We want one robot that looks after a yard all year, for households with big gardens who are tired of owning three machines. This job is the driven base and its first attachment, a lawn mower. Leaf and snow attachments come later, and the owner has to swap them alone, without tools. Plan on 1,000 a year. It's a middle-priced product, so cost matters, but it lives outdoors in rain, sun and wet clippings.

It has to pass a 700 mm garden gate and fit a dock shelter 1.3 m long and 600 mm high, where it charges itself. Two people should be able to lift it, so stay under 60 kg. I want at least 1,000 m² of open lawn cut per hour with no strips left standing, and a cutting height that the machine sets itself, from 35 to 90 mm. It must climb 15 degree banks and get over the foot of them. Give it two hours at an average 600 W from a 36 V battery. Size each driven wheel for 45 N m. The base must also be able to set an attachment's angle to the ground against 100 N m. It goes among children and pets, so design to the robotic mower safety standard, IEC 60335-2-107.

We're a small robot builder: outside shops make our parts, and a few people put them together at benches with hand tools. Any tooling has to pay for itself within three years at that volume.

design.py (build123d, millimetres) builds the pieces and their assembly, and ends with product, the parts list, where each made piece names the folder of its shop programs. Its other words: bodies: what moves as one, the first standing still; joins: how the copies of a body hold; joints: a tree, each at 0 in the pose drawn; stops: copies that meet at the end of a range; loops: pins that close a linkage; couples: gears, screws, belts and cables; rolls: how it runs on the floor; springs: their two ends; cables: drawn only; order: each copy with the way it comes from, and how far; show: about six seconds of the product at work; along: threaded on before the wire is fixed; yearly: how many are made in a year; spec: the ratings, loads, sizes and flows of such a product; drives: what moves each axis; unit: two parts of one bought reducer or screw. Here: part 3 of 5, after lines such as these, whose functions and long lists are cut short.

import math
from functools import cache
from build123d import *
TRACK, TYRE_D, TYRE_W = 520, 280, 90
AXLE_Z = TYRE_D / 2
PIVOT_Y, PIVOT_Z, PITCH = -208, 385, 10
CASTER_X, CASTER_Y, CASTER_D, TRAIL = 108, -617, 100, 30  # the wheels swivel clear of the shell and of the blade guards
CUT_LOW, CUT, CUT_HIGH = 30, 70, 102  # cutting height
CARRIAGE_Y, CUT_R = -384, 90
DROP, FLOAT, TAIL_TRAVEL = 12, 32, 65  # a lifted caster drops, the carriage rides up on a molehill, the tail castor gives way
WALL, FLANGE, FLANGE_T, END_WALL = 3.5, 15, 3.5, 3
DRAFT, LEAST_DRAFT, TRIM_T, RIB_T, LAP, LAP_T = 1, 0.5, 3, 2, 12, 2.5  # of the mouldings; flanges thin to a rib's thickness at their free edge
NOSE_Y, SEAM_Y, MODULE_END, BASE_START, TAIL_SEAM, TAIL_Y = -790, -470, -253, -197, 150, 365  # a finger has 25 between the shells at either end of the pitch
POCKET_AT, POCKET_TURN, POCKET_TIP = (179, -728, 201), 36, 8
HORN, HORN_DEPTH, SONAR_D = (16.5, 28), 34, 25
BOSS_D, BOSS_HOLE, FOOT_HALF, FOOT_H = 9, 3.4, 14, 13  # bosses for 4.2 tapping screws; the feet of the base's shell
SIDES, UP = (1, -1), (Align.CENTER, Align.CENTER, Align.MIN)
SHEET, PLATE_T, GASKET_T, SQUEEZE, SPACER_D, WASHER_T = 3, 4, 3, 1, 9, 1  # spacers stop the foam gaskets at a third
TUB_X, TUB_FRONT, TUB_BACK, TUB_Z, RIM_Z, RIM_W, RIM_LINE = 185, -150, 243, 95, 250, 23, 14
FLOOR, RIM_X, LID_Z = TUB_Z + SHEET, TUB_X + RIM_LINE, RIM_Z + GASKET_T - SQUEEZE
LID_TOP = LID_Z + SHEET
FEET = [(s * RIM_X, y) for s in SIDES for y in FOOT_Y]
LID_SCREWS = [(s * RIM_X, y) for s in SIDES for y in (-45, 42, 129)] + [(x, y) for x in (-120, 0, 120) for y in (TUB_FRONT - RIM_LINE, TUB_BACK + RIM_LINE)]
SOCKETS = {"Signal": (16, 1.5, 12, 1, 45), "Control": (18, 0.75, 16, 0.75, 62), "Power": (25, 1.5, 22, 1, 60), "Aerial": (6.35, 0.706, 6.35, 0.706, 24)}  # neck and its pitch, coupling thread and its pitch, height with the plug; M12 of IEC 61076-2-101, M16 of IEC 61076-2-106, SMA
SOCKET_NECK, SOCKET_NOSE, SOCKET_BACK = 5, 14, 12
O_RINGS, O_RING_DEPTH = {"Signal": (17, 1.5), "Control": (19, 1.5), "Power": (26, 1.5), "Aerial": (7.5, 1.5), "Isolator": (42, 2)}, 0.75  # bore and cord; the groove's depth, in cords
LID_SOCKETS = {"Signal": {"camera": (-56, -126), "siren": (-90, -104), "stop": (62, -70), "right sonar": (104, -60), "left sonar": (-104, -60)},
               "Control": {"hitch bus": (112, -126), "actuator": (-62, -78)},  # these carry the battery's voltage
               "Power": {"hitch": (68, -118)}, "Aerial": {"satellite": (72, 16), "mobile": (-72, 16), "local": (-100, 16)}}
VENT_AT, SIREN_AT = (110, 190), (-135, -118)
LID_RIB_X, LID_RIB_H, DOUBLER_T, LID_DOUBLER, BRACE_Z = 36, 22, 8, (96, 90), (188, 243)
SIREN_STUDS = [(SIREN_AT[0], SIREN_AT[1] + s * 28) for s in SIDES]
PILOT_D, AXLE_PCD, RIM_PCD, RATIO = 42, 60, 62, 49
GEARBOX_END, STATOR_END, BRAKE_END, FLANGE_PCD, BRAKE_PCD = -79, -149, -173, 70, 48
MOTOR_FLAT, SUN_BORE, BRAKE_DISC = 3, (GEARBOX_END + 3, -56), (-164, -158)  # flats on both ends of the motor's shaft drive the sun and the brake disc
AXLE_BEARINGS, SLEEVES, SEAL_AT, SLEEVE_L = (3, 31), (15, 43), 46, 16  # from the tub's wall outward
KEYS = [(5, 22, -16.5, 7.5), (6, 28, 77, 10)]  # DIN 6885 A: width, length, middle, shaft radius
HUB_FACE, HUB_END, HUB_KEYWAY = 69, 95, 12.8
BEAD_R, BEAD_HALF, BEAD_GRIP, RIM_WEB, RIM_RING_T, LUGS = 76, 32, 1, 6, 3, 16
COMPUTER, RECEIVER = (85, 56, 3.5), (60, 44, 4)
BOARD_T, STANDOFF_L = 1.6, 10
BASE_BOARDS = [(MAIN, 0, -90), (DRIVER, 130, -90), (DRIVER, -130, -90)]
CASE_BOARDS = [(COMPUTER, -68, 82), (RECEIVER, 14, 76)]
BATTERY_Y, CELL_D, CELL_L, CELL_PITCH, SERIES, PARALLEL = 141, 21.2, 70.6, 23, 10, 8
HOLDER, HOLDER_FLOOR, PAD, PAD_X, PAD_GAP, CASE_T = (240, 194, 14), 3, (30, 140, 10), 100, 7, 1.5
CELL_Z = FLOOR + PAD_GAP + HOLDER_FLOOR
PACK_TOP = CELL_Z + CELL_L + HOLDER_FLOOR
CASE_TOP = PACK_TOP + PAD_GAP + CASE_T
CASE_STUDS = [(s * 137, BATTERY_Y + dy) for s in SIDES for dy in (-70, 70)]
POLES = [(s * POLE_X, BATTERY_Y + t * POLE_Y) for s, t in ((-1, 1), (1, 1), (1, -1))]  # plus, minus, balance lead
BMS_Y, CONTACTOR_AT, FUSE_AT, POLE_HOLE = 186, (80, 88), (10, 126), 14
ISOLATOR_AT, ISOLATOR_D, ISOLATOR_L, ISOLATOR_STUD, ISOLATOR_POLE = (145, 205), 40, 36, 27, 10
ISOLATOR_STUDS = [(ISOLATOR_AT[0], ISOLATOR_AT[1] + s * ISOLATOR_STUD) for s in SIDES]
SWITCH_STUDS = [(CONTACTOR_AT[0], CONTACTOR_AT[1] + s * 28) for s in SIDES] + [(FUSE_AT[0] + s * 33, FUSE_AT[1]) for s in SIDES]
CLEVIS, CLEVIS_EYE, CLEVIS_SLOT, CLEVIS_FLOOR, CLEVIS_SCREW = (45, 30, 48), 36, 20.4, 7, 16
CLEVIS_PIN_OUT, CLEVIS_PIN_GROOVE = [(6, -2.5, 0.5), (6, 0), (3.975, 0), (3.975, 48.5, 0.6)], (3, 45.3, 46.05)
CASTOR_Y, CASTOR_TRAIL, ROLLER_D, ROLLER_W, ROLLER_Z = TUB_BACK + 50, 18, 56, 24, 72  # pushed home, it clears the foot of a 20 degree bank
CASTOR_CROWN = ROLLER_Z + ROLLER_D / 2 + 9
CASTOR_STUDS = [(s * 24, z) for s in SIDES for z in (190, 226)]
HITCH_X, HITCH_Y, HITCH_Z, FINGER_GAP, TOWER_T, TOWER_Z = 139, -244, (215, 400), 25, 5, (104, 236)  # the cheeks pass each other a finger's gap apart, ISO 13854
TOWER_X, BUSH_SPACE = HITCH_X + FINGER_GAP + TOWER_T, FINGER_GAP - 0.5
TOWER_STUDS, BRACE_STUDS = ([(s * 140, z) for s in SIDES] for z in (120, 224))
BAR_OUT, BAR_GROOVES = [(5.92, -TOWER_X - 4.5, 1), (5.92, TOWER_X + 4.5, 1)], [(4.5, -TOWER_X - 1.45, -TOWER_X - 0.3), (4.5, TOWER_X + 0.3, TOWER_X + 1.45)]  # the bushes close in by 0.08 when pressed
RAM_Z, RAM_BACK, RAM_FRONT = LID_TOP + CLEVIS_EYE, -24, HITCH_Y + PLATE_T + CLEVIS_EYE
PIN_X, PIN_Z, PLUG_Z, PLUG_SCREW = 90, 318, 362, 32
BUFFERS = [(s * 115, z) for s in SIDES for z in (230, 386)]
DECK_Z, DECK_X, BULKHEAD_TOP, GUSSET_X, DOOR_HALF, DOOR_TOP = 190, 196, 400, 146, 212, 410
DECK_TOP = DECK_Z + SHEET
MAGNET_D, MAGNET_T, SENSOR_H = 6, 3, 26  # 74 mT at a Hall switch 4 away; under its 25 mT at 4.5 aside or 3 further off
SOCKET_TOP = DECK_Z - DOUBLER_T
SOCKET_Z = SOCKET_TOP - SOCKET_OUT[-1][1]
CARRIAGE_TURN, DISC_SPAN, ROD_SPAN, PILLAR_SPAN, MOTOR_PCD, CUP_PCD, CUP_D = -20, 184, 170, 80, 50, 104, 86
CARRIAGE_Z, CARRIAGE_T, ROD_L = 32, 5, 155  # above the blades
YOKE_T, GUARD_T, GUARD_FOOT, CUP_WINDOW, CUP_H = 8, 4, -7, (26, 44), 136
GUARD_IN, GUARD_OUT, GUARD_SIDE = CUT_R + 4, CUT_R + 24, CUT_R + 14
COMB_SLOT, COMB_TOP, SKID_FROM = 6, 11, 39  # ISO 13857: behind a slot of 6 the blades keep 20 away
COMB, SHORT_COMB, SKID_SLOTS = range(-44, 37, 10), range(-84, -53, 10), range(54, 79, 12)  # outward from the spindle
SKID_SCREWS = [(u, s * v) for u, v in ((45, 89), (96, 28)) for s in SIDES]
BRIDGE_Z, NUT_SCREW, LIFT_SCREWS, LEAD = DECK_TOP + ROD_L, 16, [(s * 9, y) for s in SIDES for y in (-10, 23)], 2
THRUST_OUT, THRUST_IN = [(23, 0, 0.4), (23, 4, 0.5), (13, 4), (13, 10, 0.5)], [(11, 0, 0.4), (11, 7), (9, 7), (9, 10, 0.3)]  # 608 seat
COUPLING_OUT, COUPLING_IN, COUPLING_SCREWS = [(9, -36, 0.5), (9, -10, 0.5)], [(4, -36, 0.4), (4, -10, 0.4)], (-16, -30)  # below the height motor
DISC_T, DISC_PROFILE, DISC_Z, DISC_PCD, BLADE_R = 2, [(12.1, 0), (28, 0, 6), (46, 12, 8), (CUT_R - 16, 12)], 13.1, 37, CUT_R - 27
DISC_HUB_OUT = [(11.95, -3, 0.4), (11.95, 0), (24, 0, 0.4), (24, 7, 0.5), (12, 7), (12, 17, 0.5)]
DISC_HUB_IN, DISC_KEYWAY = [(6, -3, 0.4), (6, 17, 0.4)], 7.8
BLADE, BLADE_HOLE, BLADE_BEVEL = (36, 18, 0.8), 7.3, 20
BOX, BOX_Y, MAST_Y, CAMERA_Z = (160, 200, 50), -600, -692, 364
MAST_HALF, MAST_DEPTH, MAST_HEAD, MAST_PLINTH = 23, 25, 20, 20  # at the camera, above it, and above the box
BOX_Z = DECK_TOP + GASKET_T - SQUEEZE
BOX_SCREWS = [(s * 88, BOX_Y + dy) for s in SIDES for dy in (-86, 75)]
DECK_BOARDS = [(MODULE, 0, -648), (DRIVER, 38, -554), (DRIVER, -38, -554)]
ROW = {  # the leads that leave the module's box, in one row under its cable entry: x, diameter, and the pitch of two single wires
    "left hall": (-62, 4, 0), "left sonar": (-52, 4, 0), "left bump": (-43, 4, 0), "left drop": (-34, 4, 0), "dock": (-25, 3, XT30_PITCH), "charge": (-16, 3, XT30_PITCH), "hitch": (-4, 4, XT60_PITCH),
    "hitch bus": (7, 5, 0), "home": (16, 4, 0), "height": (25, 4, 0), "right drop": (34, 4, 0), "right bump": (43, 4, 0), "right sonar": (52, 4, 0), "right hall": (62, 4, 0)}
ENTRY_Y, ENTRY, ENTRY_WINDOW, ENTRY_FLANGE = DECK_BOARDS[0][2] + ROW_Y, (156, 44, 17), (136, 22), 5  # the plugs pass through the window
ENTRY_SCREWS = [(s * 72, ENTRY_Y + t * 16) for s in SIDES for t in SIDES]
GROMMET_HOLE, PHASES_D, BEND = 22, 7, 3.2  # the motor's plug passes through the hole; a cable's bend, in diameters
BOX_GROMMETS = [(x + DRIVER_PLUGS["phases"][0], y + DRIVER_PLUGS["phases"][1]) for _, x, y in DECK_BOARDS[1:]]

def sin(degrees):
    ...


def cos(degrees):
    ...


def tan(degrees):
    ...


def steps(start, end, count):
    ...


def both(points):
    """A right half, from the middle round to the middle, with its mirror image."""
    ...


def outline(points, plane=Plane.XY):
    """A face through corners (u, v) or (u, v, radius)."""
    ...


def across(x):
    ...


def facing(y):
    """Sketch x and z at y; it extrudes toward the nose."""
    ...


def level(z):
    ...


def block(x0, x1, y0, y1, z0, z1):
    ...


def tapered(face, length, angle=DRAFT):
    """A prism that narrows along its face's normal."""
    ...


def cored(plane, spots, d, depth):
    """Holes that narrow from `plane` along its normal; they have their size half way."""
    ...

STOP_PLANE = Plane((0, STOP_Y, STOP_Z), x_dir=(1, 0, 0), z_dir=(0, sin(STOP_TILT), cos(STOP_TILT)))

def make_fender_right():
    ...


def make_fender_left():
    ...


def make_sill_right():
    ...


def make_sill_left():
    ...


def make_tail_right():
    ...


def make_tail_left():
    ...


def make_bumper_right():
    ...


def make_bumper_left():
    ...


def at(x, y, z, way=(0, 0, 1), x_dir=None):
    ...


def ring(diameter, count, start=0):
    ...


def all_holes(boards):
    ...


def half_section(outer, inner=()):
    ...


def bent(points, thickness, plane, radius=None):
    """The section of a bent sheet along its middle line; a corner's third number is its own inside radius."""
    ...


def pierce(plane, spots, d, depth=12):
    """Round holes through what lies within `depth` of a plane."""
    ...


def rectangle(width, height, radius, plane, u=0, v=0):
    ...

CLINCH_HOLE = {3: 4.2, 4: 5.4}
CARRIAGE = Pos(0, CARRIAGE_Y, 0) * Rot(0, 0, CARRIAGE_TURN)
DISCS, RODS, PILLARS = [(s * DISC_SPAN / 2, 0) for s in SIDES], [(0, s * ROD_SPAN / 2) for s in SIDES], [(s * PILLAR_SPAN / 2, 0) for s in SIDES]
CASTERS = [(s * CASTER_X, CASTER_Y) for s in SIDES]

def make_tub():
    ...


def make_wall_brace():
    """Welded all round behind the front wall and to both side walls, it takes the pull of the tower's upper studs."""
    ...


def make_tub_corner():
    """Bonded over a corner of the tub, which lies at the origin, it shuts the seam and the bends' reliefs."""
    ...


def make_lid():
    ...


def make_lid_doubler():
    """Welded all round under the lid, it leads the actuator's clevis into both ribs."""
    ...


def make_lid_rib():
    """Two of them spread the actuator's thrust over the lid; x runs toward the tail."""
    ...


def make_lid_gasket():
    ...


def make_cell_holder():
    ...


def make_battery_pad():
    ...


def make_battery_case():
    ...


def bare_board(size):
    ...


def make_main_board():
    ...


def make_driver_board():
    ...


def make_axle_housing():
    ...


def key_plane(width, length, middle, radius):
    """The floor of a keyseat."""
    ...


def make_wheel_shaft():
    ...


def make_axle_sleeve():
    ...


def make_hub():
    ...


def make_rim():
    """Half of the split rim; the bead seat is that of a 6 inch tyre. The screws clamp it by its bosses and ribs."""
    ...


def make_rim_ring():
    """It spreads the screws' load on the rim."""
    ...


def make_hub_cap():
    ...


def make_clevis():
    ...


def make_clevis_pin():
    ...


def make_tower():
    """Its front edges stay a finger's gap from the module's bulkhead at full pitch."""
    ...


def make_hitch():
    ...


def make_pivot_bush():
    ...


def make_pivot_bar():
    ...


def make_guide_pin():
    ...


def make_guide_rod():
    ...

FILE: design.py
TRAVEL = Rot(0, 0, -CARRIAGE_TURN)  # on a spindle: x points out to the side, y along the robot

def make_guard():
    """A dish round one disc, open toward the other, with a comb under its brim; z = 0 is the blades' plane."""
    roof, brim, wall, below = CARRIAGE_Z - GUARD_T, COMB_TOP + TRIM_T, GUARD_IN + WALL, level(GUARD_FOOT - 1)
    tooth = COMB_SLOT / 2 + GUARD_T

    def gap(u0, u1, v0=-150, v1=150):
        return tapered(outline([(u0, v0), (u1, v0), (u1, v1), (u0, v1)], below), 30, LEAST_DRAFT).moved(TRAVEL) & block(-200, 200, -200, 200, GUARD_FOOT - 1, COMB_TOP)

    def beyond(x):
        return Solid.extrude(outline([(x - 30 * tan(DRAFT), COMB_TOP - 30), (x, COMB_TOP), (x - 30 * tan(DRAFT), COMB_TOP + 30), (200, COMB_TOP + 30), (200, COMB_TOP - 30)], facing(100)), (0, -200, 0))

    with BuildPart() as part:
        revolve(outline([(33, CARRIAGE_Z), (wall - 0.6, CARRIAGE_Z, 12), (wall - 0.3, brim, 1), (GUARD_OUT, brim, 2), (GUARD_OUT, COMB_TOP), (GUARD_OUT - 0.2, 0), (GUARD_OUT + GUARD_FOOT, GUARD_FOOT), (GUARD_IN + 0.1, GUARD_FOOT), (GUARD_IN - 0.5, roof, 9), (33, roof)], Plane.XZ), Axis.Z)
        for places, reach in (([*COMB, *SKID_SLOTS], 150), (SHORT_COMB, 0)):
            add([gap(u - COMB_SLOT / 2, u + COMB_SLOT / 2, v1=reach) for u in places], mode=Mode.SUBTRACT)
        # where there is no comb, only a closed wall and the skid plate's bosses hang from the brim
        outside = lathe((wall - 0.6, GUARD_FOOT - 1), (GUARD_OUT + 1, GUARD_FOOT - 1), (GUARD_OUT + 1, brim), (wall - 0.3, brim))
        outside -= [Solid.make_cone(BOSS_D / 2 - 0.2, BOSS_D / 2 + 0.2, 30, below).moved(TRAVEL * Pos(u, v)) for u, v in SKID_SCREWS]
        for closed in (gap(SKID_SLOTS[-1] + tooth, 150), gap(COMB[-1] + tooth, SKID_SLOTS[0] - tooth), gap(-150, COMB[0] - tooth, v0=0), gap(-150, SHORT_COMB[0] - tooth)):
            add(outside & closed, mode=Mode.SUBTRACT)
        add(beyond(GUARD_SIDE).moved(TRAVEL), mode=Mode.SUBTRACT)  # flat beside the skirt
        add(beyond(DISC_SPAN / 2 - 0.5).moved(Rot(0, 0, 180)), mode=Mode.SUBTRACT)
        add(tapered(outline([(-200, -41), (12 - GUARD_IN, -41), (12 - GUARD_IN, 41), (-200, 41)], below), 25), mode=Mode.SUBTRACT)
        add(pierce(level(CARRIAGE_Z), ring(CUP_PCD, 3), 4.8) + cored(level(GUARD_FOOT).rotated((0, 0, -CARRIAGE_TURN)), SKID_SCREWS, BOSS_HOLE, COMB_TOP - GUARD_FOOT), mode=Mode.SUBTRACT)
    return part.part


def make_skid_plate():
    """A floor under the outer part of the blades' circle. Its slots open toward the nose, in line with the comb's, and let the grass stand."""
    with BuildPart() as part:
        with BuildSketch():
            Circle(GUARD_OUT + GUARD_FOOT)
            add(outline([(SKID_FROM, -GUARD_OUT), (GUARD_SIDE, -GUARD_OUT), (GUARD_SIDE, GUARD_OUT), (SKID_FROM, GUARD_OUT)]), mode=Mode.INTERSECT)
            for u in SKID_SLOTS:
                with Locations((u, math.sqrt(CUT_R ** 2 - u ** 2) - GUARD_OUT)):
                    SlotOverall(2 * GUARD_OUT, COMB_SLOT, rotation=90, mode=Mode.SUBTRACT)
            with Locations(*SKID_SCREWS):
                Circle(2.25, mode=Mode.SUBTRACT)
        extrude(amount=SHEET)
    return part.part


def make_disc_hub():
    with BuildPart() as part:
        revolve(half_section(DISC_HUB_OUT, DISC_HUB_IN), Axis.Z)
        add(block(0, DISC_KEYWAY, -2, 2, -10, 30), mode=Mode.SUBTRACT)  # DIN 6885, 4 wide
        add(pierce(Plane.XY, ring(DISC_PCD, 4, 45), 4, 8), mode=Mode.SUBTRACT)
    return part.part


DISC_LINE = [(r, z - DISC_T / 2, *radius) for r, z, *radius in DISC_PROFILE]


def make_disc():
    """It lies open side up, as on the mandrel."""
    with BuildPart() as part:
        revolve(bent(DISC_LINE, DISC_T, Plane.XZ), Axis.Z)
        add(pierce(Plane.XY, ring(DISC_PCD, 4, 45), 4.5) + pierce(level(DISC_PROFILE[-1][1]), ring(2 * BLADE_R, 3), CLINCH_HOLE[4]), mode=Mode.SUBTRACT)
    return part.part


def make_blade():
    length, width, thick = BLADE
    with BuildPart() as part:
        extrude(rectangle(length, width, 1, Plane.XY, CUT_R - BLADE_R - length / 2 - 0.5), amount=thick)
        for s in SIDES:  # both edges cut, so that the disc may turn either way
            edge = s * width / 2
            extrude(outline([(edge + s * 0.3, 0), (edge + s * 0.3, 2), (edge + s * (0.3 - 2 / tan(BLADE_BEVEL)), 2)], across(0)), amount=length, both=True, mode=Mode.SUBTRACT)
        add(pierce(Plane.XY, [(0, 0)], BLADE_HOLE), mode=Mode.SUBTRACT)
    return part.part


def box_foot(hole):
    with BuildSketch() as foot:
        with Locations((0, BOX_Y)):
            RectangleRounded(BOX[0] + 8, BOX[1] + 8, 12)
        with Locations(*BOX_SCREWS):
            RectangleRounded(18, 16, 6)
        with Locations((0, BOX_Y)):
            RectangleRounded(BOX[0] - 6, BOX[1] - 6, 4, mode=Mode.SUBTRACT)
        with Locations(*BOX_SCREWS):
            Circle(hole / 2, mode=Mode.SUBTRACT)
    return foot.sketch


MAST = Plane((0, MAST_Y, CAMERA_Z - BOX_Z), x_dir=(1, 0, 0), z_dir=(0, -cos(DRAFT), sin(DRAFT)))  # the camera's seat on the board cover


def mast_body(inset, z0, z1):
    """The board cover's mast between two heights."""
    sections = []
    for z in (z0, z1):
        lean = (z - MAST.origin.Z) * tan(DRAFT)
        sections.append(outline(both([(MAST_HALF - lean - inset, MAST_Y + lean + inset), (MAST_HALF - lean - inset, MAST_Y + MAST_DEPTH - 2.5 * lean - inset)]), level(z)).outer_wire())
    return Solid.make_loft(sections, ruled=True)


def mast_opening(wall, depth):
    """The outline of the mast's open back, `depth` behind the camera's seat."""
    low, high = BOX[2] + MAST_PLINTH + wall - MAST.origin.Z, MAST_HEAD - wall
    return -outline(both([(MAST_HALF - wall - v * tan(DRAFT), v) for v in (low, high)]), MAST.offset(-depth))


def make_board_cover():
    """It covers the module's boards; its mast, open at the back above a hollow plinth, carries the camera."""
    roof, camera_screws = BOX[2], [(s * 17, 0) for s in SIDES]
    with BuildPart() as part:
        extrude(rectangle(*BOX[:2], 7, Plane.XY, 0, BOX_Y), amount=roof, taper=DRAFT)
        extrude(box_foot(4.8), amount=4)
        add(mast_body(0, roof - 1, MAST.origin.Z + MAST_HEAD))
        extrude(rectangle(BOX[0] - 5.8, BOX[1] - 5.8, 4, Plane.XY, 0, BOX_Y), amount=roof - SHEET, taper=DRAFT, mode=Mode.SUBTRACT)
        add(mast_body(TRIM_T, roof - 5, roof + MAST_PLINTH), mode=Mode.SUBTRACT)
        add(tapered(mast_opening(WALL, TRIM_T), 40, -2 * DRAFT), mode=Mode.SUBTRACT)
        with Locations(MAST.offset(-2 * TRIM_T)), Locations(*camera_screws):
            Cylinder(3.5, TRIM_T + 1, align=UP)
        with Locations(level(roof - 15)), Locations(*ENTRY_SCREWS):
            Cone(BOSS_D / 2 + 0.6, BOSS_D / 2 + 0.8, 13, align=UP)
        add(cored(-level(roof), [(x, -y) for x, y in ENTRY_SCREWS], BOSS_HOLE, 13) + pierce(level(roof), BOX_GROMMETS, GROMMET_HOLE, 4), mode=Mode.SUBTRACT)
        extrude(rectangle(*ENTRY_WINDOW, 3, level(roof + 1), 0, ENTRY_Y), amount=-SHEET - 2, mode=Mode.SUBTRACT)
        add(pierce(MAST, [(0, 0)], 20, 8) + pierce(MAST, camera_screws, 2.3, 8), mode=Mode.SUBTRACT)
    return part.part


def make_cover_gasket():
    with BuildPart() as part:
        extrude(box_foot(SPACER_D), amount=GASKET_T)
    return part.part


def make_contact():
    with BuildPart() as part:
        extrude(rectangle(19, 25, 2, Plane.XY), amount=1)
    return part.part


# ---------------------------------------------------------------- bought units
def lathe(*points):
    """A bought round part through corners (r, z) or (r, z, radius)."""
    return Solid.revolve(outline(points, Plane.XZ), 360, Axis.Z)


def tube(outside, inside, z0, z1):
    return lathe((inside / 2, z0), (outside / 2, z0), (outside / 2, z1), (inside / 2, z1))


HEADS = {"ISO4762": {3: (5.5, 3), 4: (7, 4), 5: (8.5, 5), 6: (10, 6), 8: (13, 8)}, "ISO7380": {4: (7.6, 2.2), 5: (9.5, 2.75), 6: (10.5, 3.3)}, "ISO7045": {3: (5.6, 2.4)}, "TAPPING": {2.9: (5.5, 2.4), 4.2: (8, 3.5)}}


@cache
def make_screw(size):
    kind, thread = size.split()
    d, length = map(float, thread.lstrip("M").split("x"))
    head, high = HEADS[kind][d]
    crown = [(head / 2, high)] if kind == "ISO4762" else [(head / 2, 0.2 * high), (0.38 * head, 0.7 * high), (0.24 * head, high)]
    with BuildPart() as part:
        add(lathe((0, -length), (0.38 * d, -length), (d / 2, 0.12 * d - length), (d / 2, 0), (head / 2, 0), *crown, (0, high)))
        with BuildSketch(level(high)):
            RegularPolygon(0.33 * d, 6)
        extrude(amount=-high / 2, mode=Mode.SUBTRACT)
    return part.part


@cache
def make_nut(d, flats, high, collar=0):
    with BuildPart() as part:
        with BuildSketch():
            RegularPolygon(flats / 2, 6, major_radius=False)
        extrude(amount=high)
        add(lathe((0, 0), (flats / 2, 0), (flats, flats / 3), (flats, high), (0, high)), mode=Mode.INTERSECT)
        if collar:
            Cylinder(0.45 * flats, collar, align=UP)
        Hole(d / 2)
    return part.part


def make_clinch_nut():
    d, body, high = 4, 7.9, 2
    return lathe((d / 2, -0.9), (CLINCH_HOLE[d] / 2, -0.9), (CLINCH_HOLE[d] / 2, 0), (body / 2, 0), (body / 2, high), (d / 2, high))


def make_clip(groove_d, outside, thick):
    with BuildPart() as part:
        add(tube(outside, groove_d, 0, thick))
        add(block(0, outside, -0.42 * groove_d, 0.42 * groove_d, 0, thick), mode=Mode.SUBTRACT)
    return part.part


def make_key(width, length):
    with BuildPart() as part:
        with BuildSketch():
            SlotOverall(length, width)
        extrude(amount=width)
    return part.part


def make_grommet():
    """It is slit, and closes round the finished lead."""
    lip, neck, bore = GROMMET_HOLE / 2 + 1, GROMMET_HOLE / 2, PHASES_D / 2
    return lathe((bore, -SHEET - 2), (neck, -SHEET - 2), (lip, -SHEET), (neck, -SHEET), (neck, 0), (lip + 1, 0), (lip + 1, 1.5), (neck - 1, 1.5), (bore + 2, 9), (bore, 9))


def make_cable_entry():
    """A split frame; its slit inserts seal and grip each lead."""
    with BuildPart() as part:
        extrude(rectangle(*ENTRY[:2], 5, Plane.XY), amount=ENTRY_FLANGE)
        extrude(rectangle(ENTRY_WINDOW[0] + 4, ENTRY_WINDOW[1], 3, Plane.XY), amount=ENTRY[2])
        for x, d, pitch in ROW.values():
            add(pierce(Plane.XY, sorted({(x, s * pitch / 2) for s in SIDES}), d, 20), mode=Mode.SUBTRACT)
        add(pierce(Plane.XY, [(x, y - ENTRY_Y) for x, y in ENTRY_SCREWS], 4.5), mode=Mode.SUBTRACT)
    return part.part


UNDER_LID = at(0, 0, -SHEET, (0, 0, -1))


@cache
def make_o_ring(kind):
    bore, cord = O_RINGS[kind]
    return Torus((bore + cord) / 2, cord / 2)


def o_ring_seat(kind):
    return Pos(0, 0, O_RINGS[kind][1] * O_RING_DEPTH / 2)


def o_ring_groove(kind):
    bore, cord = O_RINGS[kind]
    return tube(bore + 2.4 * cord, bore - 0.4 * cord, 0, cord * O_RING_DEPTH)


@cache
def make_socket(kind):
    """It goes through the lid from below, on an O-ring; z = 0 is the lid's top."""
    neck, _, nose, *_ = SOCKETS[kind]
    back = -SHEET - SOCKET_BACK
    with BuildPart() as part:
        add(lathe((0, back), (0.4 * neck, back), (0.4 * neck, -SHEET), (neck / 2, -SHEET), (neck / 2, SOCKET_NECK), (0, SOCKET_NECK)))
        Cylinder(nose / 2, SOCKET_NOSE, align=UP)
        with BuildSketch(level(-SHEET)):
            RegularPolygon(neck / 2 + 3.5, 6, major_radius=False)
        extrude(amount=-3)
        add(o_ring_groove(kind).moved(UNDER_LID), mode=Mode.SUBTRACT)
    return part.part


@cache
def make_cable_plug(kind):
    _, _, nose, _, top = SOCKETS[kind]
    r, foot = nose / 2, SOCKET_NECK + 1
    return lathe((r, foot), (r + 1.5, foot), (r + 1.5, SOCKET_NOSE + 4), (r + 0.5, SOCKET_NOSE + 5), (r + 0.5, top - 4), (0.7 * r, top), (0, top), (0, SOCKET_NOSE), (r, SOCKET_NOSE))


def make_pole_grommet():
    neck = POLE_HOLE / 2
    return lathe((neck - 2, -CASE_T - 2), (neck, -CASE_T - 2), (neck + 1, -CASE_T), (neck, -CASE_T), (neck, 0), (neck + 2, 0), (neck + 2, 2), (neck - 2, 2))


def make_tyre():
    """11 x 3.50-6, foam-filled, with staggered lugs that run down the sidewalls; the rim halves stretch and clamp its beads."""
    tread, lug = TYRE_D / 2, TYRE_W / 2
    with BuildPart() as part:
        half = [(BEAD_R - BEAD_GRIP, BEAD_HALF + BEAD_GRIP), (BEAD_R + 9, BEAD_HALF + BEAD_GRIP), (BEAD_R + 11, lug - 6, 4), (106, lug - 6, 30), (tread - 10, 24, 18)]
        revolve(outline(half + [(r, -z, *c) for r, z, *c in half[::-1]], Plane.XZ), Axis.Z)
        for s in SIDES:
            shoulder = outline([(r, s * z, *c) for r, z, *c in [(88, 30), (89, lug), (99, lug), (114, lug - 6), (tread - 3, 27), (tread - 1, 13), (120, 13)]], Plane.XZ)
            knob = outline([(125, -s * 3), (tread, -s * 2), (tread, s * 10), (125, s * 11)], Plane.XZ)
            for face, sweep, lead in ((shoulder, 12, 0), (knob, 8, 0.5)):
                one = Solid.revolve(face, sweep, Axis.Z)
                add([one.rotate(Axis.Z, (k + lead + (s < 0) / 2) * 360 / LUGS - sweep / 2) for k in range(LUGS)])
    return part.part


def make_wheel_gearbox():
    with BuildPart() as part:
        add(lathe((17, 3), (PILOT_D / 2 - 0.02, 3), (PILOT_D / 2 - 0.02, -SHEET), (36, -SHEET), (36, -20), (35, -21), (35, GEARBOX_END + 10), (9.1, GEARBOX_END + 10), (9.1, -37.2), (14.1, -37.2), (14.1, -4), (17, -4)))
        extrude(rectangle(66, 66, 8, level(GEARBOX_END)), amount=10)
        add(pierce(level(-SHEET), ring(AXLE_PCD, 4, 45), 5) + pierce(level(GEARBOX_END), ring(FLANGE_PCD, 4, 45), 4, 9) + pierce(level(GEARBOX_END), [(0, 0)], 18.2), mode=Mode.SUBTRACT)
    return part.part


def make_gearbox_output():
    with BuildPart() as part:
        add(lathe((0, -37), (14, -37), (14, -SHEET), (7.5, -SHEET), (7.5, -32), (0, -32)))
        add(block(0, 9.8, -2.5, 2.5, -32, 0), mode=Mode.SUBTRACT)
    return part.part


def make_gearbox_sun():
    mouth, floor = SUN_BORE
    with BuildPart() as part:
        add(lathe((0, -37.3), (9, -37.3), (9, mouth), (4, mouth), (4, floor), (0, floor)))
        add(block(MOTOR_FLAT, 4, -4, 4, mouth, floor))
    return part.part


def make_wheel_stator():
    with BuildPart() as part:
        extrude(rectangle(62, 62, 6, level(GEARBOX_END)), amount=-5)
        add(tube(60, 8.2, STATOR_END, GEARBOX_END) + tube(18.16, 8.2, GEARBOX_END, GEARBOX_END + 2))
        add(lathe((0, STATOR_END), (4.1, STATOR_END), (4.1, -140), (15.5, -140), (15.5, -88), (4.1, -88), (4.1, GEARBOX_END), (0, GEARBOX_END)), mode=Mode.SUBTRACT)
        add(pierce(level(GEARBOX_END), ring(FLANGE_PCD, 4, 45), 4.5) + pierce(level(STATOR_END), ring(BRAKE_PCD, 3), 3, 8), mode=Mode.SUBTRACT)
    return part.part


def make_wheel_rotor():
    with BuildPart() as part:
        add(lathe((0, -57), (3.98, -57), (3.98, -88.2), (15, -88.2), (15, -139.8), (3.98, -139.8), (3.98, -164), (0, -164)))
        for start, end in (SUN_BORE, BRAKE_DISC):
            add(block(MOTOR_FLAT - 0.02, 4, -4, 4, start - 0.5, end + 0.5), mode=Mode.SUBTRACT)
    return part.part


def make_brake_disc():
    with BuildPart() as part:
        add(tube(40, 8, *BRAKE_DISC))
        add(block(MOTOR_FLAT, 4, -4, 4, *BRAKE_DISC))
    return part.part


def make_wheel_brake():
    with BuildPart() as part:
        add(lathe((4.1, STATOR_END), (28, STATOR_END), (28, BRAKE_END), (0, BRAKE_END), (0, -164.3), (20.5, -164.3), (20.5, -157.7), (4.1, -157.7)))
        add(pierce(level(STATOR_END), ring(BRAKE_PCD, 3), 3.4, 30), mode=Mode.SUBTRACT)
    return part.part


def make_cell_pack():
    with BuildPart() as part:
        with GridLocations(CELL_PITCH, CELL_PITCH, SERIES, PARALLEL):
            Cylinder(CELL_D / 2, CELL_L, align=UP)
        for z, first in ((0, 0), (CELL_L - 0.3, 1)):  # nickel strips: eight cells in parallel, ten such rows in series
            with Locations((0, 0, z)):
                with GridLocations(CELL_PITCH, 1, SERIES, 1):
                    Box(8, CELL_PITCH * (PARALLEL - 1), 0.3, align=UP)
                with Locations(*[((k + 1 - SERIES / 2) * CELL_PITCH, s * CELL_PITCH * 1.5) for k in range(first, SERIES - 1, 2) for s in SIDES]):
                    Box(CELL_PITCH, 8, 0.3, align=UP)
    return part.part


def make_card(size, chips):
    """A bought board with its larger parts: x, y, length, width, height."""
    with BuildPart() as part:
        add(bare_board(size))
        for x, y, *box in chips:
            with Locations((x, y, BOARD_T)):
                Box(*box, align=UP)
    return part.part


def make_contactor():
    with BuildPart() as part:
        extrude(rectangle(24, 68, 6, Plane.XY), amount=3)
        Cylinder(20, 40, align=UP)
        with Locations((10, 0, 40), (-10, 0, 40)):
            Cylinder(4, 8, align=UP)
        add(pierce(Plane.XY, [(0, 28), (0, -28)], 4.5), mode=Mode.SUBTRACT)
    return part.part


def make_fuse():
    with BuildPart() as part:
        extrude(rectangle(78, 20, 5, Plane.XY), amount=3)
        extrude(rectangle(54, 20, 3, Plane.XY), amount=18)
        with Locations((15, 0, 18), (-15, 0, 18)):
            Cylinder(4, 6, align=UP)
        add(pierce(Plane.XY, [(33, 0), (-33, 0)], 4.5), mode=Mode.SUBTRACT)
    return part.part


def make_isolator():
    """Its flange stands on z = 0, on an O-ring outside the wall; the studs of its two poles lie inside."""
    back = -SHEET - ISOLATOR_L
    with BuildPart() as part:
        extrude(rectangle(ISOLATOR_D + 10, 2 * ISOLATOR_STUD + 14, 10, Plane.XY), amount=3)
        add(lathe((0, back), (ISOLATOR_D / 2, back), (ISOLATOR_D / 2, 3), (12, 3), (12, 25, 1), (6.1, 25), (6.1, 5), (0, 5)))
        with Locations((0, 0, back - 10)), GridLocations(2 * ISOLATOR_POLE, 2 * ISOLATOR_POLE, 2, 2):
            Cylinder(4, 10, align=UP)
        add([o_ring_groove("Isolator"), *pierce(Plane.XY, [(0, s * ISOLATOR_STUD) for s in SIDES], 4.5)], mode=Mode.SUBTRACT)
    return part.part


def make_isolator_key():
    with BuildPart() as part:
        add(lathe((0, 5.1), (6, 5.1), (6, 34), (0, 34)))
        extrude(rectangle(36, 22, 6, Plane.XZ, 0, 42), amount=3, both=True)
    return part.part


def make_tail_castor():
    """Its plate lies on the tub's rear wall; its barrel holds the spring. The swivel's axis lies at the origin."""
    wall, foot = TUB_BACK - CASTOR_Y, CASTOR_CROWN + TAIL_TRAVEL
    with BuildPart() as part:
        extrude(rectangle(66, 54, 6, facing(wall), 0, sum(z for _, z in CASTOR_STUDS) / 4), amount=-PLATE_T)
        add(block(-2, 2, wall, -9, 184, 232))
        add(lathe((7.05, foot), (11, foot), (11, foot + 126, 3), (0, foot + 126), (0, foot + 123), (7.05, foot + 123)))
        add(pierce(facing(wall), CASTOR_STUDS, 6.6), mode=Mode.SUBTRACT)
    return part.part


def make_tail_fork():
    half = ROLLER_W / 2 + 0.5
    with BuildPart() as part:
        extrude(outline([(-12, CASTOR_CROWN), (-12, CASTOR_CROWN - 12, 8), (CASTOR_TRAIL - 6, ROLLER_Z - 8, 5), (CASTOR_TRAIL + 9, ROLLER_Z - 8, 7), (14, CASTOR_CROWN)], across(0)), amount=half + 2.5, both=True)
        add(block(-half, half, -40, 40, 0, CASTOR_CROWN - 4), mode=Mode.SUBTRACT)
        add(pierce(across(0), [(CASTOR_TRAIL, ROLLER_Z)], 8, half + 4))
        with Locations((0, 0, CASTOR_CROWN)):
            Cylinder(7, TAIL_TRAVEL + 56, align=UP)
    return part.part


def make_tail_roller():
    return lathe((4.05, -ROLLER_W / 2), (ROLLER_D / 2, -ROLLER_W / 2, 6), (ROLLER_D / 2, ROLLER_W / 2, 6), (4.05, ROLLER_W / 2))


def make_siren():
    with BuildPart() as part:
        extrude(rectangle(16, 68, 6, Plane.XY), amount=3)
        add(lathe((0, 0), (21, 0), (21, 32, 3), (6, 32), (4, 24), (0, 24)))
        add(pierce(Plane.XY, [(0, 28), (0, -28)], 4.5), mode=Mode.SUBTRACT)
    return part.part


def make_actuator():
    """Its rear eye lies at the origin, and it pushes toward -y."""
    with BuildPart() as part:
        extrude(outline([(-20, -10), (10, -10, 9), (10, 10, 9), (-20, 10)], across(0)), amount=10, both=True)
        extrude(rectangle(42, 82, 20, facing(-19), 0, 21), amount=30)
        with Locations(at(0, -49, 0, (0, -1, 0))):
            Cylinder(17, 92, align=UP)
            Cylinder(10.05, 92, align=UP, mode=Mode.SUBTRACT)
            with Locations((0, 41)):
                Cylinder(19, 72, align=UP)
        add(pierce(across(0), [(0, 0)], 8), mode=Mode.SUBTRACT)
    return part.part


def make_actuator_rod():
    with BuildPart() as part:
        add(lathe((0, -11), (8, -11), (10, -9), (10, RAM_BACK - RAM_FRONT - 74), (0, RAM_BACK - RAM_FRONT - 74)))
        add(pierce(across(0), [(0, 0)], 8), mode=Mode.SUBTRACT)
    return part.part


def make_connector(screw, shell, nose, hollow):
    """Its flange stands on z = 0. The plug's nose passes through its wall, and floats by 1.5 in its flange; the socket is hollow from there."""
    with BuildPart() as part:
        extrude(rectangle(2 * screw + 12, 30, 5, Plane.XY), amount=4)
        extrude(rectangle(52, 24, 5, Plane.XY), amount=shell)
        if nose:
            extrude(rectangle(44, 18, 4, Plane.XY), amount=-nose)
            chamfer(part.faces().sort_by(Axis.Z)[0].edges(), 2)
        if hollow:
            extrude(rectangle(44.6, 18.6, 4, Plane.XY), amount=hollow, mode=Mode.SUBTRACT)
            chamfer(part.faces().sort_by(Axis.Z)[0].inner_wires()[0].edges(), 1)
        add(pierce(Plane.XY, [(screw, 0), (-screw, 0)], 4.5), mode=Mode.SUBTRACT)
    return part.part


def make_caster_wheel():
    return lathe((9, -7), (10.98, -7), (10.98, -14), (17, -14), (20, -6), (34, -6), (37, -20), (CASTER_D / 2, -20, 10), (CASTER_D / 2, 20, 10), (37, 20), (34, 6), (20, 6), (17, 14), (10.98, 14), (10.98, 7), (9, 7))


def make_blade_stator():
    with BuildPart() as part:
        add(lathe((7.6, -3), (17.9, -3), (17.9, 0), (38, 0), (38, 58, 6), (14, 58), (12, 62), (0, 62), (0, 52), (18.5, 52), (18.5, 10), (7.6, 10)))
        add(pierce(Plane.XY, ring(MOTOR_PCD, 4, 45), 5, 10), mode=Mode.SUBTRACT)
    return part.part


BLADE_KEY = (4, 14, -14.5, 6)


def make_blade_rotor():
    with BuildPart() as part:
        add(lathe((3, -24), (5.99, -24), (5.99, -4.9), (7.5, -4.9), (7.5, 10.2), (18, 10.2), (18, 51.8), (0, 51.8), (0, -7), (3, -7)))
        with BuildSketch(key_plane(*BLADE_KEY)):
            SlotOverall(BLADE_KEY[1], BLADE_KEY[0])
        extrude(amount=BLADE_KEY[0], mode=Mode.SUBTRACT)
    return part.part


def make_blade_screw():
    with BuildPart() as part:
        add(lathe((0, -2.6), (5.5, -2.6, 1), (5.5, 0), (3.5, 0), (3.5, 1.1), (2, 1.1), (2, 6), (0, 6)))
        add(block(-6, 6, -0.6, 0.6, -3, -1.4), mode=Mode.SUBTRACT)
    return part.part


def make_height_motor():
    with BuildPart() as part:
        extrude(rectangle(32, 48, 4, Plane.XY, 0, 7), amount=26)
        with Locations(at(0, 31, 13, (0, 1, 0))):
            Cylinder(12.5, 44, align=UP)
        add(pierce(Plane.XY, LIFT_SCREWS, 4, 8) + pierce(Plane.XY, [(0, 0)], 8.1, 15), mode=Mode.SUBTRACT)
    return part.part


def with_flat(shaft, z):
    """A flat for the coupling's set screw."""
    return shaft - block(3.5, 6, -4, 4, z - 5, z + 5)


def make_height_shaft():
    return with_flat(lathe((0, 14.8), (3.99, 14.8), (3.99, -22.5), (0, -22.5)), COUPLING_SCREWS[0] - 2)


def make_lead_screw():
    """Its lower shoulder stands on the foot bearing."""
    foot = DECK_TOP + THRUST_IN[1][1] - BRIDGE_Z - CARRIAGE_T
    return with_flat(lathe((0, -23.5), (3.99, -23.5), (3.99, COUPLING_OUT[0][1]), (5, COUPLING_OUT[0][1]), (5, foot), (3.99, foot), (3.99, foot - 6), (3.5, foot - 6.5), (0, foot - 6.5)), COUPLING_SCREWS[1] + 2)


def make_float_pin():
    top = YOKE_T + FLOAT
    with BuildPart() as part:
        add(lathe((0, -8), (2, -8), (2, 0), (2.49, 0), (2.49, top), (4.5, top), (4.5, top + 4), (0, top + 4)))
        with BuildSketch(level(top + 4)):
            RegularPolygon(1.25, 6, major_radius=False)
        extrude(amount=-2.5, mode=Mode.SUBTRACT)
    return part.part


def make_lead_nut():
    with BuildPart() as part:
        add(lathe((5.05, -6), (NUT_SCREW + 5, -6), (NUT_SCREW + 5, 0), (7, 0), (7, 12), (5.05, 12)))
        add(pierce(Plane.XY, [(0, s * NUT_SCREW) for s in SIDES], 4), mode=Mode.SUBTRACT)
    return part.part


def make_camera():
    with BuildPart() as part:
        extrude(rectangle(44, 30, 4, Plane.XY), amount=3)
        extrude(rectangle(26, 30, 3, Plane.XY), amount=18)
        add(lathe((0, 18), (7, 18), (7, 30), (9, 32), (9, 38), (0, 40)))
        add(pierce(Plane.XY, [(17, 0), (-17, 0)], 3.2), mode=Mode.SUBTRACT)
    return part.part


@cache
def make_hall_switch():
    with BuildPart() as part:
        extrude(rectangle(12, 22, 2, Plane.XY), amount=SENSOR_H)
        add(pierce(Plane.XY, [(0, 0)], 4, 8), mode=Mode.SUBTRACT)
    return part.part


def make_sonar():
    return lathe((0, -22), (7, -22), (SONAR_D / 2, -18), (SONAR_D / 2, 0), (0, 0))


def make_antenna():
    with BuildPart() as part:
        extrude(rectangle(50, 50, 8, Plane.XY), amount=-11)
    return part.part


# ---------------------------------------------------------------- places
DOWN, AHEAD, BEHIND, UPWARD = (0, 0, -1), (0, -1, 0), (0, 1, 0), (0, 0, 1)
AXLES = [at(s * TUB_X, 0, AXLE_Z, (s, 0, 0)) for s in SIDES]
WHEELS = [axle * Pos(0, 0, TRACK / 2 - TUB_X) for axle in AXLES]
CLEVISES = [at(0, RAM_BACK, LID_TOP), at(0, HITCH_Y + PLATE_T, RAM_Z, BEHIND)]
EYES = [clevis * at(CLEVIS[0] / 2, 0, CLEVIS_EYE, (-1, 0, 0)) for clevis in CLEVISES]
CASTER_AXLES = [at(x, y + TRAIL, CASTER_D / 2, (1, 0, 0)) for x, y in CASTERS]
CUTTER, LIFT = CARRIAGE * Pos(0, 0, CUT), CARRIAGE * Pos(0, 0, BRIDGE_Z + CARRIAGE_T) * Rot(0, 0, 180)
SPINDLES = [CUTTER * Pos(x, y) * Rot(0, 0, 0 if x > 0 else 180) for x, y in DISCS]
BLADES = [spindle * Rot(0, 0, turn) * Pos(BLADE_R, 0) for spindle in SPINDLES for turn in (0, 120, 240)]
MOTOR_Z, YOKE_Z, HUB_Z, DISC_RIM = CARRIAGE_Z + CARRIAGE_T, CARRIAGE_Z + CARRIAGE_T + ROD_L, DISC_Z + DISC_T, DISC_Z - DISC_PROFILE[-1][1]
FLIP, STOP = Rot(180, 0, 0), Location(STOP_PLANE)
BOARD_Z = {"base": TUB_Z + STANDOFF_L, "case": CASE_TOP - CASE_T + STANDOFF_L, "deck": DECK_Z + STANDOFF_L}
BOARD_POSTS = [(x, y, BOARD_Z[name]) for name, boards in (("base", BASE_BOARDS), ("case", CASE_BOARDS), ("deck", DECK_BOARDS)) for x, y in all_holes(boards)]
SONAR_Y, ISOLATOR = POCKET_AT[1] + HORN_DEPTH, at(ISOLATOR_AT[0], TUB_BACK, ISOLATOR_AT[1], BEHIND)
SKIDS = [SPINDLES[0] * TRAVEL * Pos(0, 0, GUARD_FOOT - SHEET), SPINDLES[1] * TRAVEL * Pos(0, 0, GUARD_FOOT) * FLIP]
ON_LID = {kind: [Pos(x, y, LID_TOP) for x, y in sockets.values()] for kind, sockets in LID_SOCKETS.items()}


if __name__ == "__main__":
    bearing = {size: (tube(bore_ring, bore, 0, width), tube(outside, bore_ring + 0.6, 0, width)) for size, (bore, bore_ring, outside, width) in {6004: (20, 27, 42, 12), 6001: (12, 17.1, 28, 8), 608: (8, 12.5, 22, 7)}.items()}
    axle_bearings = [axle * Pos(0, 0, z) for axle in AXLES for z in AXLE_BEARINGS]

    stem_bearings = [Pos(x, y, z) for x, y in CASTERS for z in (SOCKET_Z + 3, SOCKET_TOP - 8)]
    caster_bearings = [axle * Pos(0, 0, z) for axle in CASTER_AXLES for z in (7, -14)]
    clinch_nut, rim, tyre, disc, blade, rod = make_clinch_nut(), make_rim(), make_tyre(), make_disc(), make_blade(), make_guide_rod()
    magnet, socket_nut = Cylinder(MAGNET_D / 2, MAGNET_T, align=UP), {kind: make_nut(neck, neck + 3, 3) for kind, (neck, *_) in SOCKETS.items()}
    spacer = tube(SPACER_D, 5.3, 0, GASKET_T - SQUEEZE)
    assembly = Compound(children=[
        # the base's frame
        Location() * make_tub(),  # Tub-1
        *[Pos(x, y) * Rot(0, 0, 90 * k) * make_tub_corner() for k, (x, y) in enumerate(((TUB_X, TUB_BACK), (-TUB_X, TUB_BACK), (-TUB_X, TUB_FRONT), (TUB_X, TUB_FRONT)))],  # Tub corner
        *[at(x, y, RIM_Z - SHEET, DOWN) * clinch_nut for x, y in LID_SCREWS],  # Rim nut
        *[at(x, TUB_FRONT + SHEET, z, AHEAD) * Cylinder(3, 16, align=UP) for x, z in TOWER_STUDS],  # Tower stud
        at(0, TUB_FRONT + SHEET + DOUBLER_T, 0, AHEAD) * make_wall_brace(),  # Wall brace-1
        *[at(x, TUB_FRONT + SHEET + DOUBLER_T, z, AHEAD) * Cylinder(3, 25, align=UP) for x, z in BRACE_STUDS],  # Brace stud
        *[Pos(x, y, TUB_Z) * Cylinder(2.5, 14, align=UP) for x, y in CASE_STUDS],  # Case stud
        *[Pos(x, y, z - STANDOFF_L) * tube(4.2, 3, 0, STANDOFF_L) for x, y, z in BOARD_POSTS],  # Standoff
        *[Pos(x, y, z + BOARD_T) * make_screw("ISO7045 M3x6") for x, y, z in BOARD_POSTS],  # Board screw
        Pos(*BASE_BOARDS[0][1:], BOARD_Z["base"]) * make_main_board(),  # Main board-1
        *[Pos(x, y, BOARD_Z[name]) * make_driver_board() for name, boards in (("base", BASE_BOARDS), ("deck", DECK_BOARDS)) for _, x, y in boards[1:]],  # Driver board
        Pos(0, 0, RIM_Z - SQUEEZE / 2) * make_lid_gasket(),  # Lid gasket-1
        *[Pos(x, y, RIM_Z) * spacer for x, y in LID_SCREWS + FEET],  # Lid spacer
        Pos(0, 0, LID_Z) * make_lid(),  # Lid-1
        *[at(x, 0, LID_TOP, (1, 0, 0)) * make_lid_rib() for x in (LID_RIB_X, -LID_RIB_X - SHEET)],  # Lid rib
        Pos(0, RAM_BACK, LID_Z - DOUBLER_T) * make_lid_doubler(),  # Lid doubler-1
        *[Pos(x, y, LID_TOP) * make_screw("ISO7380 M4x12") for x, y in LID_SCREWS],  # Lid screw
        *[place * make_socket("Signal") for place in ON_LID["Signal"]],  # Signal socket
        *[place * UNDER_LID * o_ring_seat("Signal") * make_o_ring("Signal") for place in ON_LID["Signal"]],  # Signal O-ring
        *[place * socket_nut["Signal"] for place in ON_LID["Signal"]],  # Signal nut
        *[place * make_cable_plug("Signal") for place in ON_LID["Signal"]],  # Signal plug
        *[place * make_socket("Control") for place in ON_LID["Control"]],  # Control socket
        *[place * UNDER_LID * o_ring_seat("Control") * make_o_ring("Control") for place in ON_LID["Control"]],  # Control O-ring
        *[place * socket_nut["Control"] for place in ON_LID["Control"]],  # Control nut
        *[place * make_cable_plug("Control") for place in ON_LID["Control"]],  # Control plug
        *[place * make_socket("Power") for place in ON_LID["Power"]],  # Power socket
        *[place * UNDER_LID * o_ring_seat("Power") * make_o_ring("Power") for place in ON_LID["Power"]],  # Power O-ring
        *[place * socket_nut["Power"] for place in ON_LID["Power"]],  # Power nut
        *[place * make_cable_plug("Power") for place in ON_LID["Power"]],  # Power plug
        *[place * make_socket("Aerial") for place in ON_LID["Aerial"]],  # Aerial socket
        *[place * UNDER_LID * o_ring_seat("Aerial") * make_o_ring("Aerial") for place in ON_LID["Aerial"]],  # Aerial O-ring
        *[place * socket_nut["Aerial"] for place in ON_LID["Aerial"]],  # Aerial nut
        *[place * make_cable_plug("Aerial") for place in ON_LID["Aerial"]],  # Aerial plug
        Pos(*SIREN_AT, LID_TOP) * make_siren(),  # Siren-1
        *[Pos(x, y, LID_Z) * Cylinder(2, 12, align=UP) for x, y in SIREN_STUDS],  # Siren stud
        *[Pos(x, y, LID_TOP + 3) * make_nut(4, 7, 3.2, 5) for x, y in SIREN_STUDS],  # Siren nut
        Pos(*VENT_AT, LID_TOP) * lathe((4, -7), (5.7, -7), (6.5, -SHEET), (6, -SHEET), (6, 0), (9, 0), (9, 6, 2), (0, 6), (0, 3), (4, 3)),  # Vent-1
        *[place * make_clevis() for place in CLEVISES],  # Clevis
        *[CLEVISES[0] * at(s * CLEVIS_SCREW, 0, -SHEET - DOUBLER_T, DOWN) * tube(11, 6.1, 0, WASHER_T) for s in SIDES],  # Clevis washer
        *[CLEVISES[0] * at(s * CLEVIS_SCREW, 0, -SHEET - DOUBLER_T - WASHER_T, DOWN) * make_screw("ISO7380 M6x25") for s in SIDES],  # Anchor screw
        *[CLEVISES[1] * at(s * CLEVIS_SCREW, 0, -PLATE_T, DOWN) * make_screw("ISO7380 M6x16") for s in SIDES],  # Clevis screw
        *[place * make_clevis_pin() for place in EYES],  # Clevis pin
        *[place * Pos(0, 0, CLEVIS_PIN_GROOVE[1]) * make_clip(6, 12, 0.7) for place in EYES],  # Pin clip
        Pos(0, CASTOR_Y) * make_tail_castor(),  # Tail castor-1
        Pos(0, CASTOR_Y) * make_tail_fork(),  # Tail fork-1
        at(0, CASTOR_Y + CASTOR_TRAIL, ROLLER_Z, (1, 0, 0)) * make_tail_roller(),  # Tail roller-1
        *[at(x, TUB_BACK - SHEET, z, BEHIND) * Cylinder(3, 16, align=UP) for x, z in CASTOR_STUDS],  # Castor stud
        *[at(x, TUB_BACK + PLATE_T, z, BEHIND) * make_nut(6, 10, 5.2, 7) for x, z in CASTOR_STUDS],  # Castor nut
        # wheel drives
        *[axle * make_wheel_gearbox() for axle in AXLES],  # Wheel gearbox
        *[axle * make_gearbox_output() for axle in AXLES],  # Gearbox output
        *[axle * make_gearbox_sun() for axle in AXLES],  # Gearbox sun
        *[axle * make_wheel_stator() for axle in AXLES],  # Wheel stator
        *[axle * make_wheel_rotor() for axle in AXLES],  # Wheel rotor
        *[axle * at(u, v, GEARBOX_END - 5, DOWN) * make_screw("ISO4762 M4x12") for axle in AXLES for u, v in ring(FLANGE_PCD, 4, 45)],  # Flange screw
        *[axle * make_wheel_brake() for axle in AXLES],  # Wheel brake
        *[axle * make_brake_disc() for axle in AXLES],  # Brake disc
        *[axle * at(u, v, BRAKE_END, DOWN) * make_screw("ISO4762 M3x30") for axle in AXLES for u, v in ring(BRAKE_PCD, 3)],  # Brake screw
        *[axle * Pos(0, 0, 0.75) * Torus(37, 1) for axle in AXLES],  # Axle O-ring
        *[axle * make_axle_housing() for axle in AXLES],  # Axle housing
        *[axle * Pos(u, v, 8) * tube(9, 5.1, 0, WASHER_T) for axle in AXLES for u, v in ring(AXLE_PCD, 4, 45)],  # Axle washer
        *[axle * Pos(u, v, 8 + WASHER_T) * make_screw("ISO4762 M5x20") for axle in AXLES for u, v in ring(AXLE_PCD, 4, 45)],  # Axle screw
        *[axle * make_wheel_shaft() for axle in AXLES],  # Wheel shaft
        *[place * bearing[6004][0] for place in axle_bearings],  # Axle bearing inner ring
        *[place * bearing[6004][1] for place in axle_bearings],  # Axle bearing outer ring
        *[axle * Pos(0, 0, z) * make_axle_sleeve() for axle in AXLES for z in SLEEVES],  # Axle sleeve
        *[axle * Pos(0, 0, SEAL_AT) * lathe((12.5, 2), (14, 0), (17.53, 0), (17.53, 7), (12.5, 7)) for axle in AXLES],  # Axle seal
        *[axle * Location(key_plane(*KEYS[0])) * make_key(*KEYS[0][:2]) for axle in AXLES],  # Gearbox key
        *[axle * Location(key_plane(*KEYS[1])) * make_key(*KEYS[1][:2]) for axle in AXLES],  # Hub key
        *[axle * make_hub() for axle in AXLES],  # Hub
        *[axle * Pos(0, 0, HUB_END) * tube(23, 8.4, 0, 4) for axle in AXLES],  # Hub washer
        *[axle * Pos(0, 0, HUB_END + 4) * make_screw("ISO4762 M8x20") for axle in AXLES],  # Hub screw
        *[wheel * turn * rim for wheel in WHEELS for turn in (FLIP, Location())],  # Rim
        *[wheel * tyre for wheel in WHEELS],  # Tyre
        *[wheel * Pos(0, 0, RIM_WEB) * make_rim_ring() for wheel in WHEELS],  # Rim ring
        *[wheel * Pos(u, v, RIM_WEB + RIM_RING_T) * make_screw("ISO7380 M6x25") for wheel in WHEELS for u, v in ring(RIM_PCD, 5)],  # Rim screw
        *[axle * make_hub_cap() for axle in AXLES],  # Hub cap
        # battery and navigation
        *[Pos(s * PAD_X, BATTERY_Y, z - (PAD[2] - PAD_GAP) / 2) * make_battery_pad() for z in (FLOOR, PACK_TOP) for s in SIDES],  # Battery pad
        *[place * make_cell_holder() for place in (Pos(0, BATTERY_Y, FLOOR + PAD_GAP), Pos(0, BATTERY_Y, PACK_TOP) * FLIP)],  # Cell holder
        Pos(0, BATTERY_Y, CELL_Z) * make_cell_pack(),  # Cell pack-1
        Pos(0, BMS_Y, PACK_TOP) * make_card((150, 70, 4), [(x, -14, 10, 15, 4.5) for x in steps(-48, 48, 6)] + [(-30, 18, 12, 12, 2), (50, -28, 30, 6, 8), (60, 10, 9, 9, 9), (-60, 10, 9, 9, 9)]),  # Battery manager-1
        Location() * make_battery_case(),  # Battery case-1
        *[Pos(x, y, CASE_TOP) * make_pole_grommet() for x, y in POLES],  # Pole grommet
        *[Pos(x, y, FLOOR + CASE_T) * make_nut(5, 8, 4.7, 6.2) for x, y in CASE_STUDS],  # Case nut
        *[Pos(x, y, CASE_TOP - CASE_T) * Cylinder(2, 12, align=UP) for x, y in SWITCH_STUDS],  # Switch stud
        *[Pos(x, y, CASE_TOP + 3) * make_nut(4, 7, 3.2, 5) for x, y in SWITCH_STUDS],  # Switch nut
        Pos(*CONTACTOR_AT, CASE_TOP) * make_contactor(),  # Contactor-1
        Pos(*FUSE_AT, CASE_TOP) * make_fuse(),  # Fuse-1
        ISOLATOR * make_isolator(),  # Main switch-1
        ISOLATOR * make_isolator_key(),  # Switch key-1
        ISOLATOR * o_ring_seat("Isolator") * make_o_ring("Isolator"),  # Isolator O-ring-1
        *[at(x, TUB_BACK - SHEET, z, BEHIND) * Cylinder(2, 12, align=UP) for x, z in ISOLATOR_STUDS],  # Isolator stud
        *[at(x, TUB_BACK + 3, z, BEHIND) * make_nut(4, 7, 3.2, 5) for x, z in ISOLATOR_STUDS],  # Isolator nut
        Pos(*CASE_BOARDS[0][1:], BOARD_Z["case"]) * make_card(COMPUTER, [(-8, 0, 36, 36, 12), (30, 9, 22, 15, 14), (30, -9, 22, 15, 14), (-6, -24, 50, 5, 8), *[(x, 23, 6, 6, 9) for x in (-28, -14)]]),  # Navigation computer-1
        Pos(*CASE_BOARDS[1][1:], BOARD_Z["case"]) * make_card(RECEIVER, [(0, 0, 22, 17, 3), (18, 0, 7, 7, 9), (-20, 0, 6, 14, 7)]),  # Satellite receiver-1
        # hitch
        Location() * make_tower(),  # Tower-1
        *[at(x, TUB_FRONT - TOWER_T, z, AHEAD) * make_nut(6, 10, 5.2, 7) for x, z in TOWER_STUDS + BRACE_STUDS],  # Tower nut
        Location() * make_hitch(),  # Hitch-1
        *[at(s * (HITCH_X + BUSH_SPACE), PIVOT_Y, PIVOT_Z, (-s, 0, 0)) * make_pivot_bush() for s in SIDES],  # Pivot bush
        at(0, PIVOT_Y, PIVOT_Z, (1, 0, 0)) * make_pivot_bar(),  # Pivot bar-1
        *[at(s * BAR_GROOVES[1][1], PIVOT_Y, PIVOT_Z, (s, 0, 0)) * make_clip(9, 18.5, 1.1) for s in SIDES],  # Bar clip
        Pos(0, RAM_BACK, RAM_Z) * make_actuator(),  # Pitch actuator-1
        at(0, RAM_FRONT, RAM_Z, BEHIND) * make_actuator_rod(),  # Actuator rod-1
        *[at(s * PIN_X, HITCH_Y, PIN_Z, AHEAD) * make_guide_pin() for s in SIDES],  # Guide pin
        *[at(s * PIN_X, HITCH_Y + PLATE_T, PIN_Z, BEHIND) * tube(23, 8.4, 0, 4) for s in SIDES],  # Pin washer
        *[at(s * PIN_X, HITCH_Y + PLATE_T + 4, PIN_Z, BEHIND) * make_screw("ISO4762 M8x16") for s in SIDES],  # Pin screw
        *[at(x, HITCH_Y, z, BEHIND) * lathe((0, -6), (8.4, -6), (10, 0), (0, 0)) for x, z in BUFFERS],  # Buffer
        at(0, HITCH_Y + PLATE_T, PLUG_Z, BEHIND) * make_connector(PLUG_SCREW, 18, 24, 0),  # Coupling plug-1
        at(0, MODULE_END, PLUG_Z, AHEAD) * make_connector(PLUG_SCREW + 4, 30, 0, 14),  # Coupling socket-1
        *[at(s * x, y, PLUG_Z, way) * clinch_nut for x, y, way in ((PLUG_SCREW, HITCH_Y, AHEAD), (PLUG_SCREW + 4, MODULE_END + SHEET, BEHIND)) for s in SIDES],  # Connector nut
        *[at(s * x, y, PLUG_Z, way) * make_screw("ISO7380 M4x10") for x, y, way in ((PLUG_SCREW, HITCH_Y + PLATE_T + 4, BEHIND), (PLUG_SCREW + 4, MODULE_END - 4, AHEAD)) for s in SIDES],  # Connector screw
        # the base's shell
        Location() * make_fender_right(),  # Fender right-1
        Location() * make_fender_left(),  # Fender left-1
        Location() * make_sill_right(),  # Sill right-1
        Location() * make_sill_left(),  # Sill left-1
        Location() * make_tail_right(),  # Tail right-1
        Location() * make_tail_left(),  # Tail left-1
        Location() * make_bumper_right(),  # Bumper right-1
        Location() * make_bumper_left(),  # Bumper left-1
